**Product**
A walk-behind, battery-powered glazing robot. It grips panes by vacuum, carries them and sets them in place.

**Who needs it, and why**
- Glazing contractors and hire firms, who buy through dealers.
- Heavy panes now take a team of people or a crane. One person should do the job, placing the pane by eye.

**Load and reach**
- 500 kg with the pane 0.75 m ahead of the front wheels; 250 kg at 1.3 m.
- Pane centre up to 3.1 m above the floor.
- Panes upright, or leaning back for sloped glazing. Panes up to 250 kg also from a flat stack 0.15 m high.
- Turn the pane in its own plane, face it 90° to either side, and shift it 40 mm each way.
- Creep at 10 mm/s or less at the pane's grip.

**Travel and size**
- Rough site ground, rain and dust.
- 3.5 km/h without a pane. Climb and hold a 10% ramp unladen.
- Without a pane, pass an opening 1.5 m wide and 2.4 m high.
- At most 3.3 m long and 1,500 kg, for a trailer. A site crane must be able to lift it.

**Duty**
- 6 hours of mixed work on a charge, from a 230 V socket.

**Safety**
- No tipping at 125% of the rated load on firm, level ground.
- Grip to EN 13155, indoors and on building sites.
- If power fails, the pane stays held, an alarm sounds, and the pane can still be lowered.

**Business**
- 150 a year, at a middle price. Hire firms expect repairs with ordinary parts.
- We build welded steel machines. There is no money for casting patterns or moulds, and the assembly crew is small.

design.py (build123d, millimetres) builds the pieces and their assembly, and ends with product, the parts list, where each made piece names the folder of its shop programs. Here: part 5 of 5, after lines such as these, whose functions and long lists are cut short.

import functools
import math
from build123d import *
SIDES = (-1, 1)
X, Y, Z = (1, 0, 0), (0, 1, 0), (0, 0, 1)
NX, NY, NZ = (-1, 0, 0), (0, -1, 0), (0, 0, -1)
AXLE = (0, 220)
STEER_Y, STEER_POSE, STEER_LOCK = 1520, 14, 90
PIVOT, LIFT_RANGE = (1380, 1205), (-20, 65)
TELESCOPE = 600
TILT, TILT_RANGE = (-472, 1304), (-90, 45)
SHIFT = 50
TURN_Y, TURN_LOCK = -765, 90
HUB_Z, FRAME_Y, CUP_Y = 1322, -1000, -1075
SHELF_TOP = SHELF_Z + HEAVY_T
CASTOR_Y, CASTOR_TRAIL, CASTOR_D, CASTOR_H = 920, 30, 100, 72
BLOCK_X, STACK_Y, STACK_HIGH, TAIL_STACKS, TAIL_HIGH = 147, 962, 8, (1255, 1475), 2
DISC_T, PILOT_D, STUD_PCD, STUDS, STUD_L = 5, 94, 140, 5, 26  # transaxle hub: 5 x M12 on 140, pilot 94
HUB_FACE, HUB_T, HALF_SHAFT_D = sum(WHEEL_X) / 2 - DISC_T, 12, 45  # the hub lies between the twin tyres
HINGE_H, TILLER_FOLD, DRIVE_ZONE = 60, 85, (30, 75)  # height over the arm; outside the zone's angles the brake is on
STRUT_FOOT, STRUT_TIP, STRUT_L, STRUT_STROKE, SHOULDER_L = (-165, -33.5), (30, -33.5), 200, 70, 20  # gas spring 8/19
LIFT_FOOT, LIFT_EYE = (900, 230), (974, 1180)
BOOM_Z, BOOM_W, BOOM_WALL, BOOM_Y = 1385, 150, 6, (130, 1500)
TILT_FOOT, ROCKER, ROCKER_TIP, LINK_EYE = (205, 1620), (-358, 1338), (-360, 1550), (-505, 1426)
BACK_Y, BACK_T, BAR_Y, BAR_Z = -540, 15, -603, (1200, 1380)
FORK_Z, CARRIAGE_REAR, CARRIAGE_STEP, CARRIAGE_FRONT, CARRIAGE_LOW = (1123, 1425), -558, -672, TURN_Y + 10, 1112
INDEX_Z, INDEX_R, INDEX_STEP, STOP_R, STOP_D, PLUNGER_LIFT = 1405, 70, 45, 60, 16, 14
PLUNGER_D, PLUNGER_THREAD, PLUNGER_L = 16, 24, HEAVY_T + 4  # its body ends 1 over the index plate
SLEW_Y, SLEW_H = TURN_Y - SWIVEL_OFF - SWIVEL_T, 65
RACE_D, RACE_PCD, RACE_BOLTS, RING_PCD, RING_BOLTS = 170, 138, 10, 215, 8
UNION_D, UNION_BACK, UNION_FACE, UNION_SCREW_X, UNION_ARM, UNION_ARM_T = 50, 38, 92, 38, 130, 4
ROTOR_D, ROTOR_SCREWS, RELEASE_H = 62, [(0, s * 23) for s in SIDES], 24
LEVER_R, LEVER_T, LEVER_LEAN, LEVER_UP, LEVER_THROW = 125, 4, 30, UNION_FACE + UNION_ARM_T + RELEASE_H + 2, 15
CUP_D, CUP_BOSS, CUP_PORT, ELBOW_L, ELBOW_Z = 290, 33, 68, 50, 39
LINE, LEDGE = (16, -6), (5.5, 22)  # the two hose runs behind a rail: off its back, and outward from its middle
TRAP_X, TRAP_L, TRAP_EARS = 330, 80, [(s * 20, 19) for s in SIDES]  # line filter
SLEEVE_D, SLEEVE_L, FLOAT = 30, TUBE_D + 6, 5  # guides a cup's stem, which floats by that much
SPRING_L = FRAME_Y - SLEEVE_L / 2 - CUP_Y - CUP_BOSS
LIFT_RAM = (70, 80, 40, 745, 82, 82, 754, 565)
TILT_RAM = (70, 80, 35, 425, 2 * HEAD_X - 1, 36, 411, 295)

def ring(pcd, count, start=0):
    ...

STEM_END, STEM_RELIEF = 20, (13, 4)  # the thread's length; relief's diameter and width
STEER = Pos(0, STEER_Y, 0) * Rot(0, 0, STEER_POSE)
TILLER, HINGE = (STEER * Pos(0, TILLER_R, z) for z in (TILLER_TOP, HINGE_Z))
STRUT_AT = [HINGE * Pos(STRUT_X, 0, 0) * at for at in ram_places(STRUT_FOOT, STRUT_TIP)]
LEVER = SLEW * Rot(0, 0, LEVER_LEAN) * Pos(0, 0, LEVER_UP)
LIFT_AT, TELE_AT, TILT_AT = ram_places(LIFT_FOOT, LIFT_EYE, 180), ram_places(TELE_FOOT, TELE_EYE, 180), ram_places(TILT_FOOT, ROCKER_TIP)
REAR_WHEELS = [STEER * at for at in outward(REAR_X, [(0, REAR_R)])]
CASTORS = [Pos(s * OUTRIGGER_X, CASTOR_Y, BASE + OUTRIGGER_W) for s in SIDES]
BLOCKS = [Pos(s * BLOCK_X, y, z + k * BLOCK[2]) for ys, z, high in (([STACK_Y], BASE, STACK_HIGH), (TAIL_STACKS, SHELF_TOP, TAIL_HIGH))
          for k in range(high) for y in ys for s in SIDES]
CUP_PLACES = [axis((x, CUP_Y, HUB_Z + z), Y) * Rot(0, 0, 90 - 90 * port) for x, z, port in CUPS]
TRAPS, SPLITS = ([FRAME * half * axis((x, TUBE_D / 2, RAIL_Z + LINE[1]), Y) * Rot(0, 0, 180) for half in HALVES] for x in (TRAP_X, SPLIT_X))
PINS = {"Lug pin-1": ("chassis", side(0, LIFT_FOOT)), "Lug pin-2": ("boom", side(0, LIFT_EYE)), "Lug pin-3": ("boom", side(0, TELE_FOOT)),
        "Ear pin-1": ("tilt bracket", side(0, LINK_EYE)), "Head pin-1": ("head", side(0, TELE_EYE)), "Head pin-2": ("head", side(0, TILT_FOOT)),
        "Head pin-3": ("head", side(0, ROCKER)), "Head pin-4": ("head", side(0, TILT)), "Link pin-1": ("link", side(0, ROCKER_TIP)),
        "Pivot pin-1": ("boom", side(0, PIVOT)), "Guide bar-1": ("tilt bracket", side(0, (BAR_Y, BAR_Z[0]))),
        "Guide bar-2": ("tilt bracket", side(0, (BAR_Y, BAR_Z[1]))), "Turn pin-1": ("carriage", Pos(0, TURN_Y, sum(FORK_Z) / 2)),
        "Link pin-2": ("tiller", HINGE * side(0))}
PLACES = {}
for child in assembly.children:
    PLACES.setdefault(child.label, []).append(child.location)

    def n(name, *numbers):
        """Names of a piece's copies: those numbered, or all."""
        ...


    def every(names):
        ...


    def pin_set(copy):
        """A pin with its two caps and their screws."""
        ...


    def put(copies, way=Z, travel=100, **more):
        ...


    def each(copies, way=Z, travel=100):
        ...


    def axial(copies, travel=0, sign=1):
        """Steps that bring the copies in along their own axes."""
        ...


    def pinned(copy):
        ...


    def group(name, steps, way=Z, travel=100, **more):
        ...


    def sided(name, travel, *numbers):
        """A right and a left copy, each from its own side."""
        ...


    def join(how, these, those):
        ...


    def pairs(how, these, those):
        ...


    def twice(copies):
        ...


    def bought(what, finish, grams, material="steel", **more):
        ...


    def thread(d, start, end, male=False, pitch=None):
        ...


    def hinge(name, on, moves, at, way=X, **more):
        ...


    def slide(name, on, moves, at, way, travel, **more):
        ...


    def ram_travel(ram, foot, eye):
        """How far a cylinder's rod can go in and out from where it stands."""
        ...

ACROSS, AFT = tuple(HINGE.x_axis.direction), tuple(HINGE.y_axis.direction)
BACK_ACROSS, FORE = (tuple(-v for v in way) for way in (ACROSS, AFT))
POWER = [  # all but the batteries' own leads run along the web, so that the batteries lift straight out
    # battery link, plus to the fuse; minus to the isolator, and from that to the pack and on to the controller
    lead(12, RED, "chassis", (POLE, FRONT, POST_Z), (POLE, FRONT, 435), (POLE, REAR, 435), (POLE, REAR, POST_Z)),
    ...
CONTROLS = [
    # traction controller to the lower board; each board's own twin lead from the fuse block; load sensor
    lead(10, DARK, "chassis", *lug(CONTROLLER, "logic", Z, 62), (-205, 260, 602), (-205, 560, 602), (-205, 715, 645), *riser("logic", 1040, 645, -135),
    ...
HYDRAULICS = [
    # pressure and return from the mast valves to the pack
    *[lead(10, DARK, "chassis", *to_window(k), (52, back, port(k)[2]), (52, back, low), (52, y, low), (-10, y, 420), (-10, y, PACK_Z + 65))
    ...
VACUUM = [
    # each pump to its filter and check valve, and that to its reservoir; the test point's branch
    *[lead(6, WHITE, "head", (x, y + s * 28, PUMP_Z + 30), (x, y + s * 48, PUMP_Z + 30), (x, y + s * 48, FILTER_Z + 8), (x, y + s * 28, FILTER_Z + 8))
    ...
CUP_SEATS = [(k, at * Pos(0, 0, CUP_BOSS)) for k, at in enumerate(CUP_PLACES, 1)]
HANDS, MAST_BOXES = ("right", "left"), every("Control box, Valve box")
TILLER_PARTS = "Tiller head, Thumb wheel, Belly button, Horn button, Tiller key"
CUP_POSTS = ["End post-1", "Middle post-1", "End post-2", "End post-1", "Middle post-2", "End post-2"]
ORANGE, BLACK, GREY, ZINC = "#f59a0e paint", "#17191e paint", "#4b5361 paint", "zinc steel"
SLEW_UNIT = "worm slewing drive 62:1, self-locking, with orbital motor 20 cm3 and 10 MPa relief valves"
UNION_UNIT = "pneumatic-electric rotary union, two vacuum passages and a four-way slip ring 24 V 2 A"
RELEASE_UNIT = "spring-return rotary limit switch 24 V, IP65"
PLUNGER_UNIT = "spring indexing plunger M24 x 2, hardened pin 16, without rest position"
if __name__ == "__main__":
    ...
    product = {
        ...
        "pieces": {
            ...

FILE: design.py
            "Gauge dial": bought("flanged vacuum gauge 50, -1 to 0 bar", "#30343a plastic", 5, "PC"),
            "Plunger body": bought(PLUNGER_UNIT, "blackened steel", 70, threads=[thread(PLUNGER_THREAD, (0, 0, 0), (0, 0, -PLUNGER_L), True, 2)]),
            "Plunger pin": bought(PLUNGER_UNIT, "blackened steel", 60),
            "Slew housing": bought(SLEW_UNIT, ORANGE, 9500),
            "Slew race": bought(SLEW_UNIT, "#7b7f86 paint", 6500),
            "Slew ring": bought(SLEW_UNIT, "steel", 4200, threads=[thread(10, (x, y, SLEW_H), (x, y, SLEW_H - 19)) for x, y in ring(RING_PCD, RING_BOLTS, 180 / RING_BOLTS)]),
            "Slew motor": bought(SLEW_UNIT, BLACK, 1300),
            "Union stator": bought(UNION_UNIT, BLACK, 550, "aluminium"),
            "Union rotor": bought(UNION_UNIT, "#14302f paint", 300, "aluminium", threads=[thread(4, (x, y, UNION_FACE), (x, y, UNION_FACE - 12)) for x, y in ROTOR_SCREWS]),
            "Release switch": bought(RELEASE_UNIT, "#14302f paint", 160, "aluminium"),
            "Switch spindle": bought(RELEASE_UNIT, "steel", 35, threads=[thread(6, (0, 0, RELEASE_H + LEVER_T + 1.8), (0, 0, RELEASE_H + LEVER_T - 12))]),
            "Line filter": bought("in-line vacuum filter 5 um with water trap for any position, clear bowl, push-in ports for 6 mm hose", "#c9ced2 plastic", 35, "PC"),
            "Distributor": bought("vacuum distributor with four push-in ports for 6 mm hose", "aluminium", 75, "aluminium"),
            "Cup": bought("vacuum cup 290 with backing disc, port screen and cock", "#dcdfdc plastic", 650, "silicone"),
            "Cup disc": bought("vacuum cup 290 with backing disc, port screen and cock", "aluminium", 1300, "aluminium", threads=[thread(16, (0, 0, CUP_BOSS), (0, 0, CUP_BOSS - STEM_END - 1))]),
        },
        "bodies": {body: copies + [c for copy, (on, _) in PINS.items() if on == body for c in pin_set(copy)] for body, copies in {
            "chassis": n("Floor"),
            **{f"{hand} wheels": n("Axle hub", k + 1) + [c for name in ("Front rim", "Front tyre") for c in n(name, 2 * k + 1, 2 * k + 2)]
               + n("Wheel nut")[STUDS * k:STUDS * (k + 1)] for k, hand in enumerate(HANDS)},
            "steering": every("Steering cone, Cone spacer, Steering spindle, Rear axle, Axle collar, Wheel bearing inner, Wheel spacer, Dust cap, Tiller arm, Steering cap, Steering bolt, "
                              "Tiller lug, Tiller hub, Tiller switch, Switch nut, Shoulder screw") + n("Bush", 7, 8) + n("Big pin cap")[-2:] + n("Big cap screw")[-2:],
            "tiller": every(f"Tiller jaw, Tiller crown, Tiller post, Tiller screw, {TILLER_PARTS}") + n("Dowel", 8),
            "gas spring": n("Gas spring"),
            "gas spring rod": n("Gas spring rod"),
            **{f"{hand} rear wheel": n("Rear rim", k + 1) + n("Rear tyre", k + 1) + n("Wheel bearing outer", 2 * k + 1, 2 * k + 2) for k, hand in enumerate(HANDS)},
            **{f"{hand} castor {part}": n(f"Castor {part}", k) for k, hand in enumerate(HANDS, 1) for part in ("fork", "wheel")},
            "lift barrel": every("Lift barrel, Lowering knob"),
            "lift rod": every("Lift rod, Lift eye"),
            "boom": every("Outer boom, Boom plug, Boom cheek, Pivot shim, Lift lug, Crane lug, Crane bar, Tray bar, Tray bracket, Chain tray, Tray screw, Chain bracket, "
                          "Chain nut, Telescope barrel, Cheek screw") + n("Inclinometer", 2) + n("Level screw", 3, 4) + n("Slide pad")[:4] + n("Pad shim")[:4] + n("Pad screw")[:8],
            "head": every("Inner boom, Boom end, Telescope rod, Head cheek, Head back, Head post, Cable arm, Hose arm, Test point, Vacuum pump, Vacuum valve, Pump screw, Suction valve, "
                          "Suction screw, Head valves, Head valve screw, Pump cover, Valve cover, Cover screw, Wing washer, Wing screw, Right reservoir, Left reservoir, "
                          "Tank screw, Cable chain, Hose chain, Chain screw") + n("Slide pad")[4:] + n("Pad shim")[4:] + n("Pad screw")[8:],
            "tilt barrel": n("Tilt barrel"),
            "tilt rod": n("Tilt rod"),
            "rocker": every("Rocker arm, Short bush") + n("Head hub", 1) + n("Bush", 1, 2),
            "link": every("Tilt link, Link hub") + n("Bush", 3, 4),
            "tilt bracket": every("Tilt ear, Shift back, Shift end, Shift rod, Rod screw") + n("Head hub", 2) + n("Bush", 5, 6),
            "carriage": every("Gauge side, Ram side, Lower fork, Upper fork, Shift barrel, Ram screw, Vacuum gauge, Gauge dial, Gauge screw, Plunger body")
            + n("Boss", 2, 3) + n("Flanged bush", 3, 4, 5, 6),
            "plunger": n("Plunger pin"),
            "swivel": every("Swivel boss, Index plate, Stop dowel, Swivel rib, Swivel plate, Slew housing, Slew race, Slew motor, Race screw, Union stator, Union screw")
            + n("Flanged bush", 7, 8) + n("Dowel", 3, 4),
            "frame": every("Slew ring, Union rotor, Union arm, Release switch, Arm screw, Centre plate, Ring bolt, Rail, Rung, Middle post, End post, Rail end, "
                           "Post clip, Clip bolt, Post plug, Wire stop, Rail grommet, Line filter, Filter screw, Distributor, Distributor screw, Stem sleeve, Cup spring") + n("Dowel", 5, 6, 7),
            **{f"cup {k}": [f"{name}-{k}" for name in ("Cup", "Cup disc", "Cup stem", "Stem washer", "Stem screw")] for k, _ in CUP_SEATS},
            "lever": every("Switch spindle, Release lever, Lever screw, Wire screw"),
        }.items()},
        "joins": [  # welds are MAG fillets; the seams of the hood, and those of the boxes under their lids, are TIG, ground flush
            *join("weld", n("Floor"), every("Web, Cross tube, Rear wall, Spine")),
            *join("weld", n("Web"), every("Cross tube, Rear wall, Tail shelf, Mast seat, Bumper")),
            *join("weld", n("Spine"), every("Rear wall, Tail shelf, Mast seat, Head tube")),
            *join("weld", n("Tail shelf"), n("Head tube")),
            *pairs("weld", n("Web"), n("Axle pad")), *join("glue", n("Floor"), n("Battery liner")),
            *join("weld", n("Web", 1), n("Cover post")[:6]), *join("weld", n("Web", 2), n("Cover post")[6:]),
            *pairs("crimp", [*n("Side panel", 1, 1, 1), "Bumper-1", *n("Side panel", 2, 2, 2), "Bumper-1"], n("Hood nut")),
            *pairs("crimp", twice(twice(n("Outrigger"))), n("Castor nut")),
            *pairs("weld", twice(MAST_BOXES), n("Box end")), *pairs("weld", MAST_BOXES, n("Box rim")), *pairs("weld", twice(n("Box rim")), n("Box end")),
            *pairs("crimp", [c for k in (1, 2) for c in n("Box rim", k) * 4 + twice(n("Box end", 2 * k - 1, 2 * k))], n("Lid nut")), *pairs("glue", n("Box rim"), n("Box gasket")),
            *join("weld", n("Hood top"), every("Right hood chamfer, Left hood chamfer")),
            *pairs("weld", every("Right hood chamfer, Left hood chamfer"), n("Hood skirt")),
            *join("weld", n("Steering spindle"), n("Rear axle")), *join("weld", n("Tiller lug"), every("Tiller arm, Tiller hub")),
            *join("weld", n("Tiller crown"), every("Tiller jaw, Tiller post")), *join("press", n("Tiller jaw", 2), n("Dowel", 8)),
            *join("press", n("Head tube"), every("Steering cup, Steering seal")),
            *pairs("press", twice(n("Rear rim")), n("Wheel bearing outer")),
            *pairs("press", twice(every("Mast seat, Swivel plate")) + n("Centre plate") * 3, n("Dowel")),
            *join("weld", n("Mast foot"), every("Mast cheek, Mast web, Hose guard")),
            *join("weld", n("Mast cheek"), n("Mast web") + n("Boss", 1)),
            *pairs("press", twice(every("Boss, Swivel boss")), n("Flanged bush")),
            *join("press", n("Control box"), n("Standoff")), *join("glue", n("Pendant"), n("Pendant magnet")), *join("magnet", n("Box lid", 1), n("Pendant magnet")),
            *join("weld", n("Lift rod"), n("Lift eye")), *pairs("press", n("Vacuum gauge"), n("Gauge dial")),
            *join("weld", n("Outer boom"), every("Boom cheek, Lift lug, Crane lug, Tray bar, Tray bracket")),
            *join("weld", n("Crane lug"), n("Crane bar")), *pairs("weld", every("Tray bar, Tray bracket"), twice(n("Chain tray"))),
            *join("press", n("Outer boom"), n("Boom plug")),
            *join("weld", n("Inner boom"), n("Boom end")), *join("weld", n("Head cheek"), every("Inner boom, Boom end, Head back")), *pairs("weld", twice(n("Head cheek")), n("Head post")),
            *join("weld", n("Head cheek", 1), n("Cable arm")), *join("weld", n("Head back"), n("Hose arm")),
            *join("weld", n("Head hub", 1), n("Rocker arm")), *pairs("press", n("Rocker arm"), n("Short bush")),
            *join("weld", n("Link hub"), n("Tilt link")),
            *pairs("press", twice(["Head hub-1", "Link hub-1", "Head hub-2", "Tiller hub-1"]), n("Bush")),
            *join("weld", n("Tilt ear"), n("Head hub", 2) + n("Shift back")), *join("weld", n("Shift back"), n("Shift end")),
            *join("weld", every("Gauge side, Ram side"), n("Boss", 2, 3) + every("Lower fork, Upper fork")), *join("press", n("Index plate"), n("Stop dowel")),
            *join("weld", every("Swivel boss, Swivel plate"), every("Index plate, Swivel rib")),
            *join("weld", n("Rail"), every("Rung, Centre plate")), *join("weld", n("Centre plate"), n("Rung", 1, 2)),
            *pairs("weld", n("Rail"), n("Middle post")), *pairs("weld", n("Rail") * 2, n("Rail end")),
            *pairs("weld", CUP_POSTS, n("Stem sleeve")), *pairs("press", CUP_POSTS, n("Post plug")), *pairs("press", n("End post"), n("Wire stop")),
        ],
        "joints": [
            hinge("right drive", "chassis", "right wheels", (-HUB_FACE, *AXLE)),
            hinge("left drive", "chassis", "left wheels", (HUB_FACE, *AXLE)),
            hinge("steer", "chassis", "steering", (0, STEER_Y, SHELF_TOP), Z, range=[-STEER_LOCK - STEER_POSE, STEER_LOCK - STEER_POSE]),
            # The gas spring gives 22 Nm upright and 28 Nm folded, against 20 Nm of the folded tiller's weight.
            hinge("tiller", "steering", "tiller", HINGE.position, BACK_ACROSS, range=[0, TILLER_FOLD], holds_by=["Gas spring-1", "Gas spring rod-1"]),
            hinge("gas spring swing", "steering", "gas spring", STRUT_AT[0].position, ACROSS),
            slide("gas spring stroke", "gas spring", "gas spring rod", STRUT_AT[0].position, AFT,
                  [STRUT_L - stroke - math.dist(STRUT_FOOT, STRUT_TIP) for stroke in (STRUT_STROKE, 0)]),
            *[hinge(f"{hand} rear roll", "steering", f"{hand} rear wheel", at.position, STEER.x_axis.direction) for hand, at in zip(HANDS, REAR_WHEELS)],
            *[joint for hand, at in zip(HANDS, CASTORS) for joint in (
                hinge(f"{hand} castor swivel", "chassis", f"{hand} castor fork", at.position + (0, 0, 13), Z, slack=True),
                hinge(f"{hand} castor roll", f"{hand} castor fork", f"{hand} castor wheel", at.position + (0, CASTOR_TRAIL, CASTOR_H)))],
            hinge("lift", "chassis", "boom", (0, *PIVOT), NX, range=LIFT_RANGE),
            hinge("lift cylinder swing", "chassis", "lift barrel", (0, *LIFT_FOOT)),
            slide("lift cylinder", "lift barrel", "lift rod", (0, *LIFT_FOOT), LIFT_AT[0].z_axis.direction, ram_travel(LIFT_RAM, LIFT_FOOT, LIFT_EYE)),
            slide("telescope", "boom", "head", (0, BOOM_Y[0], BOOM_Z), NY, [0, TELESCOPE]),
            hinge("tilt", "head", "tilt bracket", (0, *TILT), NX, range=TILT_RANGE),
            hinge("rocker swing", "head", "rocker", (0, *ROCKER)),
            hinge("link swing", "rocker", "link", (0, *ROCKER_TIP)),
            hinge("tilt cylinder swing", "head", "tilt barrel", (0, *TILT_FOOT)),
            slide("tilt cylinder", "tilt barrel", "tilt rod", (0, *TILT_FOOT), TILT_AT[0].z_axis.direction, ram_travel(TILT_RAM, TILT_FOOT, ROCKER_TIP)),
            slide("side shift", "tilt bracket", "carriage", (0, BAR_Y, BAR_Z[1]), X, [-SHIFT, SHIFT]),
            # The side turn is set by hand with its axis upright. The plunger stays out only while it is pulled, and drops into the next hole.
            slide("index", "carriage", "plunger", (0, TURN_Y + INDEX_R, FORK_Z[1]), Z, [0, PLUNGER_LIFT], holds_by=["Plunger body-1", "Plunger pin-1"]),
            hinge("side turn", "carriage", "swivel", (0, TURN_Y, HUB_Z), Z, range=[-TURN_LOCK, TURN_LOCK], after={"index": PLUNGER_LIFT}, holds_by=["Plunger pin-1", "Index plate-1"]),
            hinge("rotation", "swivel", "frame", (0, SLEW_Y - SLEW_H, HUB_Z), NY),
            hinge("release", "frame", "lever", LEVER.position, NY, range=[0, LEVER_THROW], holds_by=["Release switch-1", "Switch spindle-1"]),
            *[slide(f"float {k}", "frame", f"cup {k}", at.position, Y, [0, FLOAT]) for k, at in CUP_SEATS],
        ],
        "springs": [{"copy": f"Cup spring-{k}", "from": [f"cup {k}", tuple(at.position)], "to": ["frame", tuple(at.position + (0, SPRING_L, 0))]} for k, at in CUP_SEATS],
        "loops": [{"between": ["lift rod", "boom"], "at": (0, *LIFT_EYE), "axis": X},
                  {"between": ["link", "tilt bracket"], "at": (0, *LINK_EYE), "axis": X},
                  {"between": ["tilt rod", "link"], "at": (0, *ROCKER_TIP), "axis": X},
                  {"between": ["gas spring rod", "tiller"], "at": tuple(STRUT_AT[1].position), "axis": ACROSS}],
        "stops": [{"joint": "steer", "at": STEER_LOCK - STEER_POSE, "between": ["Tiller arm-1", "Spine-1"]},
                  {"joint": "steer", "at": -STEER_LOCK - STEER_POSE, "between": ["Tiller arm-1", "Spine-2"]},
                  *[{"joint": "tiller", "at": at, "between": ["Tiller jaw-1", "Tiller arm-1"]} for at in (0, TILLER_FOLD)],
                  *[{"joint": "telescope", "at": at, "between": ["Telescope rod-1", "Telescope barrel-1"]} for at in (0, TELESCOPE)],
                  *[{"joint": "side shift", "at": s * SHIFT, "between": ["Shift rod-1", "Shift barrel-1"]} for s in SIDES],
                  *[{"joint": "side turn", "at": s * TURN_LOCK, "between": ["Stop dowel-1", "Upper fork-1"]} for s in SIDES],
                  *[{"joint": "index", "at": at, "between": ["Plunger pin-1", "Plunger body-1"]} for at in (0, PLUNGER_LIFT)],
                  *[{"joint": "release", "at": at, "between": ["Switch spindle-1", "Release switch-1"]} for at in (0, LEVER_THROW)],
                  *[{"joint": f"float {k}", "at": at, "between": [f"{name}-{k}", f"Stem sleeve-{k}"]} for k, _ in CUP_SEATS for at, name in ((0, "Stem washer"), (FLOAT, "Cup disc"))]],
        "rolls": {"along": NY, "wheels": [["right drive", "Front tyre-1"], ["left drive", "Front tyre-3"]]},
        # Cylinders are rated at 170 bar and peak at the relief valve's 180; all but the lift on their weaker, rod side.
        # All oil passes the mast block's proportional regulator. The pendant's lever opens it from 0.1 l/min (3 mm/s at the cups) up to
        # each axis's limit, with ramps of 0.5 s: lift 6 l/min up and 4 down, telescope 3.8, tilt 2.5, side shift 0.5, rotation 1.9.
        # The side shift is held by its closed spool.
        # Lift: 65 kN on 0.40 m, which falls to 0.27 m at the top, where the load's moment is halved. Tilt: 49 kN on 0.08 m at
        # The controller's ramps brake with 300 Nm a hub at most, as does the spring brake; with a pane on the cups it allows 1.5 km/h.
        "drives": [
            *[{"joint": f"{hand} drive", "by": ["Transaxle-1", f"Axle hub-{k + 1}"], "rated": 200, "peak": 500, "speed": 290, "brake": True} for k, hand in enumerate(HANDS)],
            {"joint": "lift", "by": ["Lift barrel-1", "Lift rod-1"], "rated": 26100, "peak": 27700, "speed": 3.7, "brake": True},
            {"joint": "telescope", "by": ["Telescope barrel-1", "Telescope rod-1"], "rated": 13000, "peak": 13800, "speed": 50, "brake": True},
            {"joint": "tilt", "by": ["Tilt barrel-1", "Tilt rod-1"], "rated": 3850, "peak": 4100, "speed": 6, "brake": True},
            {"joint": "side shift", "by": ["Shift barrel-1", "Shift rod-1"], "rated": 9300, "peak": 9900, "speed": 10, "brake": True},
            {"joint": "rotation", "by": ["Slew housing-1", "Slew ring-1"], "rated": 500, "peak": 600, "speed": 9, "brake": True}],
        # The pumps keep -70 to -75 kPa, at which six cups hold 24 kN in pull and 12 kN in shear, and 10.7 kN at the worst tilt: twice 500 kg.
        # One circuit alone holds 5.3 kN there. On building sites, where EN 13155 asks twice the load of each circuit, the limiter
        # is set to 250 kg for the whole chart.
        # The limiter takes the lift's force from the pressures on both sides of its piston, and the boom's angle from the two inclinometers.
        # It trips at 110% of the chart at each angle: at -20, 0 and 65 degrees that is 133, 119 and 88 bar, or 108, 97 and 67 bar once the
        # telescope has left its switch, and at most 67% of the tipping load. Tripped, it still lets the telescope run in and the machine
        # drive back. The retracted boom may go down and the pane tilt back only under 120% of the chart, as both can lengthen the reach.
        # Outside the lift's range it lets only the lift run, back into it.
        # The knob on the lift cylinder lowers the boom without current.
        # Lift, telescope and tilt have a counterbalance valve on each side of the piston: a load that goes over centre, or a burst hose, can't run them away.
        "tools": [{"on": "Centre plate-1", "at": (0, CUP_Y, HUB_Z), "payload_kg": 500}],
        "carries": [{"on": n("Cup disc"), "newtons": 4900}],
        # Rails: 24 V, 250 A from the two batteries in series, by the main fuse and contactor, to the traction controller (motor 112 A,
        # peak 280 A; brake 1 A) and the power pack (starter, motor 110 A). 24 V, 10 A to each board by a 20 A fuse and twin lead of its own;
        # the boards' link has no plus core. 24 V, 0.5 A on each board's bus sockets by a resettable fuse, and 5 V, 0.5 A.
        # 24 V, 15 A from the charger by its own fuse. 230 V, 3 A with earth from the inlet to the charger.
        # The isolator in the battery's minus lead makes all of it dead but the charger.
        # Stop loop, 24 V, 5 A: key switch, the box's stop button, the pendant's stop button, then the controller's key input (contactor,
        # starter, brake) and the flow regulator. Opening it cuts all drives and sets the brake.
        # The key also switches each board on. With the key off, a board holds itself on only while its cups have vacuum; otherwise
        # it cuts itself off with its pump and valves, and the parked machine draws nothing. Under 22 V it sounds the lamp and takes no new pane.
        # Each board runs one vacuum circuit (pump 1.3 A, suction valve 0.25 A, two switches) by its white cable in the cable chain.
        # Each feeds one channel of the lamp by four cores: plus, alarm, arm and minus. Alarm sounds it on low vacuum; arm is on while
        # the cups have vacuum, and the lamp's cell then sounds it on loss of supply.
        # Lower board: lift and telescope solenoids and the regulator (0.8 A each), the telescope's switch, tiller, pendant, and the logic
        # cable to the traction controller. Upper board: the head's solenoids and the release switch by the cable in the hose chain,
        # and on its bus the load sensors, the inclinometers and the battery gauge.
        # The machine drives only while the tiller's switch is covered; let go, the tiller stands up and the brake goes on.
        # The belly button drives it away from the operator.
        # A suction valve without current joins its cups to the reservoir. Two pendant keys together, or one and a pull on a release wire,
        # switch both over: they shut the reservoirs and vent the cups, and stay so until the suck key is pressed or the key is turned off.
        # Air runs from the cups' screens by hose, distributor and filter to union, suction valve and reservoir. Cups and hoses hold 1.25 l
        # a circuit, so the 1.4 l reservoir gives -39 kPa at once, and the pump -70 within 5 s.
        # The axes have no encoders: the operator places the pane by eye.
        "cables": POWER + CONTROLS + HYDRAULICS + VACUUM,
        "order": [  # each weldment is reamed and coated before anything is fitted to it
            # chassis weldment
            put("Floor-1"), put("Cross tube-1"), *each(n("Web"), Z, 120), put("Rear wall-1", Y, 500), put("Tail shelf-1", Z, 250), put("Head tube-1", Z, 250),
            *each(n("Spine"), Z, 600), put("Mast seat-1"), put(n("Axle pad"), NZ, 140), put("Bumper-1", NY, 60), *axial(n("Hood nut", 4, 8), 20), *axial(n("Cover post"), 20),
            *each(n("Dowel", 1, 2), Z, 30), *axial(n("Grease nipple"), 12), *axial(n("Web gland"), 12),
            put(every("Lift barrel, Lift rod, Lift eye"), Z, 600), *pinned("Lug pin-1"),
            # running gear
            put(every("Transaxle, Drive motor, Parking brake, Axle hub"), NZ, 300), *axial(n("Saddle bolt")),
            *[step for k, s in enumerate(SIDES) for step in (
                *group(f"panel {k + 1}", [put(n("Side panel", k + 1)), *axial(n("Hood nut")[4 * k:4 * k + 3], 20)], (s, 0, 0), 240), *axial(n("Panel screw")[4 * k:4 * k + 4]),
                *[put(n("Front rim", 2 * k + j) + n("Front tyre", 2 * k + j), (s, 0, 0), 240) for j in (1, 2)], *axial(n("Wheel nut")[STUDS * k:STUDS * (k + 1)], 22))],
            put(n("Steering cup", 1) + n("Steering cone", 1), NZ, 40), put("Steering seal-1", NZ, 20), put("Cone spacer-1", Z, 180),
            put(n("Steering cup", 2) + n("Steering cone", 2), Z, 40), put("Steering seal-2", Z, 20),
            *group("spindle", [put("Steering spindle-1"), *axial(n("Rear axle"), 240), put("Dust cap-1", Z, 250)], NZ, 260), put("Dust cap-2", Z, 50),
            *group("tiller arm", [put("Tiller arm-1"), put("Tiller lug-1"), put("Tiller hub-1", ACROSS, 60), *axial(n("Bush", 7, 8), 30, -1)], Z, 40),
            put("Steering cap-1", Z, 20), *axial(n("Steering bolt")), *axial(n("Tiller switch"), 25), *axial(n("Switch nut"), 25),
            # the gas spring is strapped to its fitted length until the dowel is through its eye
            put(every("Gas spring, Gas spring rod"), ACROSS, 50), *axial(n("Shoulder screw"), 40),
            *group("tiller", [put("Tiller crown-1"), put(n("Tiller jaw"), NZ, 20), put("Tiller post-1")], AFT, 140), *pinned("Link pin-2"), *axial(n("Dowel", 8), 40),
            put(every(TILLER_PARTS), Z, 60), *axial(n("Tiller screw")), *axial(n("Axle collar"), 95),
            *[step for k, at in enumerate(REAR_WHEELS, 1) for way in [at.z_axis.direction] for step in group(f"rear wheel {k}", [
                put(n("Rear rim", k) + n("Rear tyre", k)), put(n("Wheel bearing outer", 2 * k - 1) + n("Wheel bearing inner", 2 * k - 1), tuple(-way), 40),
                put(n("Wheel spacer", k), tuple(way), 80), put(n("Wheel bearing outer", 2 * k) + n("Wheel bearing inner", 2 * k), tuple(way), 40)], tuple(way), 110)],
            *axial(n("Big pin cap")[-2:], 10), *axial(n("Big cap screw")[-2:]),
            *[step for k in (1, 2) for step in group(f"outrigger {k}", [
                put(n("Outrigger", k)), *axial(n("Castor nut")[4 * k - 4:4 * k], 20), put([f"Castor {part}-{k}" for part in ("plate", "fork", "wheel")]),
                *axial(n("Castor screw")[4 * k - 4:4 * k]), *axial(n("Peg screw", k))])], *axial(n("Outrigger bolt"), 100),
            # inside the chassis
            *axial(n("Ballast rod")), *[put(n("Ballast block")[2 * k:2 * k + 2], Z, 600) for k in range(STACK_HIGH)], *axial(n("Ballast nut"), 40),
            *[put(n("Ballast block")[k:k + 2], Y, 460) for k in range(2 * STACK_HIGH, len(BLOCKS), 2)], *axial(n("Ballast bolt")),
            put("Battery frame-1", Z, 600), put("Battery liner-1", Z, 600), put("Power pack-1", Z, 600), *axial(n("Floor screw")),
            *axial(every("Traction controller, Main contactor, Main fuse, Charger"), 20), *axial(n("Unit screw"), 100),
            *[put(n(name, 1), NX, 20) for name in ("Earth lock washer", "Earth lug", "Earth stud")],
            put(n("Battery"), Z, 600), *axial(n("Battery rod")), put("Battery clamp-1"), *axial(n("Battery nut"), 45),
            *group("tail cover", [put("Tail cover-1"), put(every("Mains inlet, Battery isolator"), X, 60), *axial(n("Inlet screw")), *axial(n("Inlet nut")), put("Earth stud-2", X, 20),
                                  *[put(copy, NX, 20) for copy in ("Earth lock washer-2", "Earth lug-2", "Earth nut-1")]], Y, 700),
            *axial(n("Tail washer"), 10), *axial(n("Panel screw")[8:]),
            put("Deck-1", Z, 520), *axial(n("Deck screw")), *axial(n("Lowering knob"), 20),
            *group("hood", [put("Hood top-1"), put("Right hood chamfer-1", NX), put("Left hood chamfer-1", X), *sided("Hood skirt", 50)], Z, 450), *axial(n("Hood screw")),
            # mast
            *group("mast", [put("Mast foot-1"), put(n("Mast web")), *sided("Mast cheek", 50), put("Boss-1", X, 160), put("Hose guard-1", NY),
                            *axial(n("Flanged bush", 1, 2), 50, -1)]), *axial(n("Mast bolt")),
            *axial(n("Cable clamp"), 20), *axial(n("Clamp screw")), *axial(n("Inclinometer", 1), 30), *axial(n("Level screw", 1, 2)),
            *[step for k, s, box in zip((1, 2), SIDES, MAST_BOXES) for step in group(f"box {k}", [
                put(box), *[put(end, (0, t, 0), 20) for t, end in zip(SIDES, n("Box end", 2 * k - 1, 2 * k))], put(n("Box rim", k), (s, 0, 0), 20),
                *axial(n("Lid nut")[8 * k - 8:8 * k], 20), *(axial(n("Standoff"), 20, -1) if s < 0 else [])], (s, 0, 0), 200)], *axial(n("Box screw")),
            *axial(every("Entry plate, Window trim, Top grommet, Box gland"), 15),
            *axial(n("Driver board"), 180), *axial(n("Board screw")), put(every("Stop button, Key switch, Warning lamp, Battery gauge"), Z, 60), *axial(n("Switch screw")),
            put("Mast valves-1", X, 190), *axial(n("Valve screw")), *sided("Box gasket", 10), *sided("Box lid", 190), *axial(n("Lid screw")),
            *group("pendant", [put("Pendant-1"), put(n("Pendant magnet"), NY, 10)], Y, 30),
            # boom
            *group("boom", [put("Outer boom-1"), *sided("Boom cheek", 50), put(n("Lift lug"), NZ), put(n("Crane lug")), put("Crane bar-1", X, 140), put(n("Tray bar"), NZ),
                            put(n("Tray bracket"), X), put(n("Chain tray")), put("Boom plug-1", Y, 30), put(n("Chain bracket")), *axial(every("Chain nut, Tray screw, Cheek screw"), 20),
                            *axial(n("Inclinometer", 2), 30), *axial(n("Level screw", 3, 4))], Z, 300),
            put(n("Pivot shim"), Y, 150), *pinned("Pivot pin-1"), *pinned("Lug pin-2"),
            *group("head", [put("Inner boom-1"), put("Boom end-1", NY), *sided("Head cheek", 50),
                            put("Head back-1", path=[(0, 0, -0.5), (0, 250, 0), (0, 0, 400)]), put("Cable arm-1", NX), put("Hose arm-1"),
                            *axial(n("Head post"), 20), *[put(c, path=[tuple(at.z_axis.direction * 14), (0, 130, 0)]) for c, at in zip(n("Pad screw")[8:], PLACES["Pad screw"][8:])],
                            # the front pads are laid on the tube and go in with its last length
                            *axial(n("Pad shim")[4:], 10), *axial(n("Slide pad"), 10), *axial(n("Pad shim")[:4], 10)], NY, 1400), *axial(n("Pad screw")[:8], 15),
            put(every("Telescope barrel, Telescope rod"), NZ, 200), *pinned("Lug pin-3"), *pinned("Head pin-1"),
            # tilt linkage and wrist
            *group("rocker", [put("Head hub-1"), *sided("Rocker arm", 60), *axial(n("Bush", 1, 2), 30, -1), *sided("Short bush", 20)], (0, -1, 1), 200), *pinned("Head pin-3"),
            put(every("Tilt barrel, Tilt rod"), Z, 200), *pinned("Head pin-2"),
            *group("link", [put("Link hub-1"), *sided("Tilt link", 30), *axial(n("Bush", 3, 4), 30, -1)], NY, 250), *pinned("Link pin-1"),
            *group("tilt bracket", [put("Shift back-1"), put(n("Tilt ear"), Y), put("Head hub-2", X, 130), put(n("Shift end"), NY), *axial(n("Bush", 5, 6), 30, -1)], NY, 200),
            *pinned("Head pin-4"), *pinned("Ear pin-1"),
            *group("carriage", [put("Gauge side-1"), put(n("Boss", 2, 3), X, 30), put("Ram side-1", X, 30), put("Lower fork-1", NZ), put("Upper fork-1"),
                                *axial(n("Flanged bush", 3, 4, 5, 6), 50, -1), put(every("Shift barrel, Shift rod"), NX, 220), *axial(n("Ram screw")),
                                *[put(n("Vacuum gauge", k) + n("Gauge dial", k), NX, 40) for k in (1, 2)], *axial(n("Gauge screw"))], NY, 150),
            *pinned("Guide bar-1"), *pinned("Guide bar-2"), *axial(n("Rod screw")),
            *group("swivel", [put("Swivel boss-1"), put("Index plate-1", Z, 30), put("Swivel rib-1", NY), put("Swivel plate-1", NY), *axial(n("Flanged bush", 7, 8), 50, -1),
                              put("Stop dowel-1", Z, 50), *axial(n("Dowel", 3, 4), 30)], NY, 200),
            *pinned("Turn pin-1"), put(every("Plunger body, Plunger pin"), Z, 50),
            put(every("Slew housing, Slew race, Slew ring, Slew motor"), NY), *axial(n("Race screw")),
            # frame and cups
            *group("frame", [put("Rail-2"), put(n("Rung")), put("Rail-1"), put("Middle post-1"), put("Middle post-2", NZ), *axial(n("Rail end"), 20), put("Centre plate-1", Y),
                             put(n("Stem sleeve", 2, 5), Y), *axial(n("Dowel", 5, 6, 7), 40), *axial(every("Rail grommet, Line filter, Distributor"), 15),
                             *axial(every("Filter screw, Distributor screw"))], NY), *axial(n("Ring bolt")),
            put(every("Union stator, Union rotor"), NY, 150), *axial(n("Union screw")), put("Union arm-1", NY, 40), put(every("Release switch, Switch spindle"), NY, 40), *axial(n("Arm screw")),
            put("Release lever-1", NY, 20), *axial(every("Lever screw, Wire screw")),
            *[step for k, s in enumerate(SIDES) for step in group(f"post {k + 1}", [put(n("End post", k + 1)), put(n("Stem sleeve", 2 * k + 1, 2 * k + 4), Y)], (s, 0, 0), 50)],
            *axial(n("Post clip"), 20), *axial(n("Clip bolt")), *axial(n("Post plug"), 30, -1), *axial(n("Wire stop"), 15),
            *[step for k, _ in CUP_SEATS for step in group(f"cup {k}", [put(n("Cup", k) + n("Cup disc", k)), put(n("Cup stem", k), Y, 30), put(n("Cup spring", k), Y)], NY, 110)],
            *axial(n("Stem washer"), 40), *axial(n("Stem screw")),
            # vacuum plant, valves and chains
            *axial(n("Suction valve"), 20), *axial(n("Suction screw")), *axial(every("Vacuum pump, Vacuum valve, Head valves"), 90), *axial(every("Pump screw, Head valve screw")),
            put("Pump cover-1", NX, 90), put("Valve cover-1", X, 90), *axial(n("Wing washer"), 10), *axial(every("Cover screw, Wing screw")),
            put("Right reservoir-1", NX, 130), put("Left reservoir-1", Z, 170), *axial(n("Tank screw")), *axial(n("Test point"), 12),
            put("Cable chain-1", path=[(0, 40, 0), (0, 0, 400)]), put("Hose chain-1", Z, 300), *axial(n("Chain screw")),
        ],
        "show": [{"move": {"steer": -STEER_POSE, "tiller": 55}, "seconds": 0.5},
                 {"move": {"roll": 500, "right rear roll": 143, "left rear roll": 143, "telescope": TELESCOPE, "tilt": -30}, "seconds": 1.2},
                 {"move": {"tiller": 0, "lift": -14, "tilt": -76}, "seconds": 1},
                 {"move": {"lift": 15, "tilt": -15, "telescope": 200}, "seconds": 1.2},
                 {"move": {"rotation": 90, "lift": 40, "tilt": -40, "telescope": 500}, "seconds": 1.4},
                 {"move": {"index": PLUNGER_LIFT, "side shift": 40}, "seconds": 0.4},
                 {"move": {"side turn": INDEX_STEP}, "seconds": 0.8},
                 {"move": {"index": 0, "release": LEVER_THROW}, "seconds": 0.4}],
        "spec": {"grams": 1300000, "volts": 24, "watts": 4200, "run_hours": 6,
                 "work": [{"drive": "lift cylinder", "by": "fluid", "out": "lift", "travel": LIFT_RANGE[1] - LIFT_RANGE[0], "newtons": 4900 * (PIVOT[0] - CUP_Y), "rated": 65000},
                          {"drive": "tilt cylinder", "by": "fluid", "out": "tilt", "travel": TILT_RANGE[1] - TILT_RANGE[0], "newtons": 4900 * (TILT[0] - CUP_Y), "rated": 49000}],
                 "flows": [{"of": "air", "bar": 0.7, "bore": 5, "in": tuple((a * Pos(*p)).position), "out": tuple((b * Pos(*q)).position)} for a, p, b, q in (
                     (CUP_PLACES[0], (CUP_PORT, 0, 17), CUP_PLACES[0], (CUP_PORT + ELBOW_L - 2, 0, ELBOW_Z)),
                     (TRAPS[0], (2 - TRAP_L / 2, 0, LINE[0]), TRAPS[0], (TRAP_L / 2 - 2, 0, LINE[0])))]},
    }
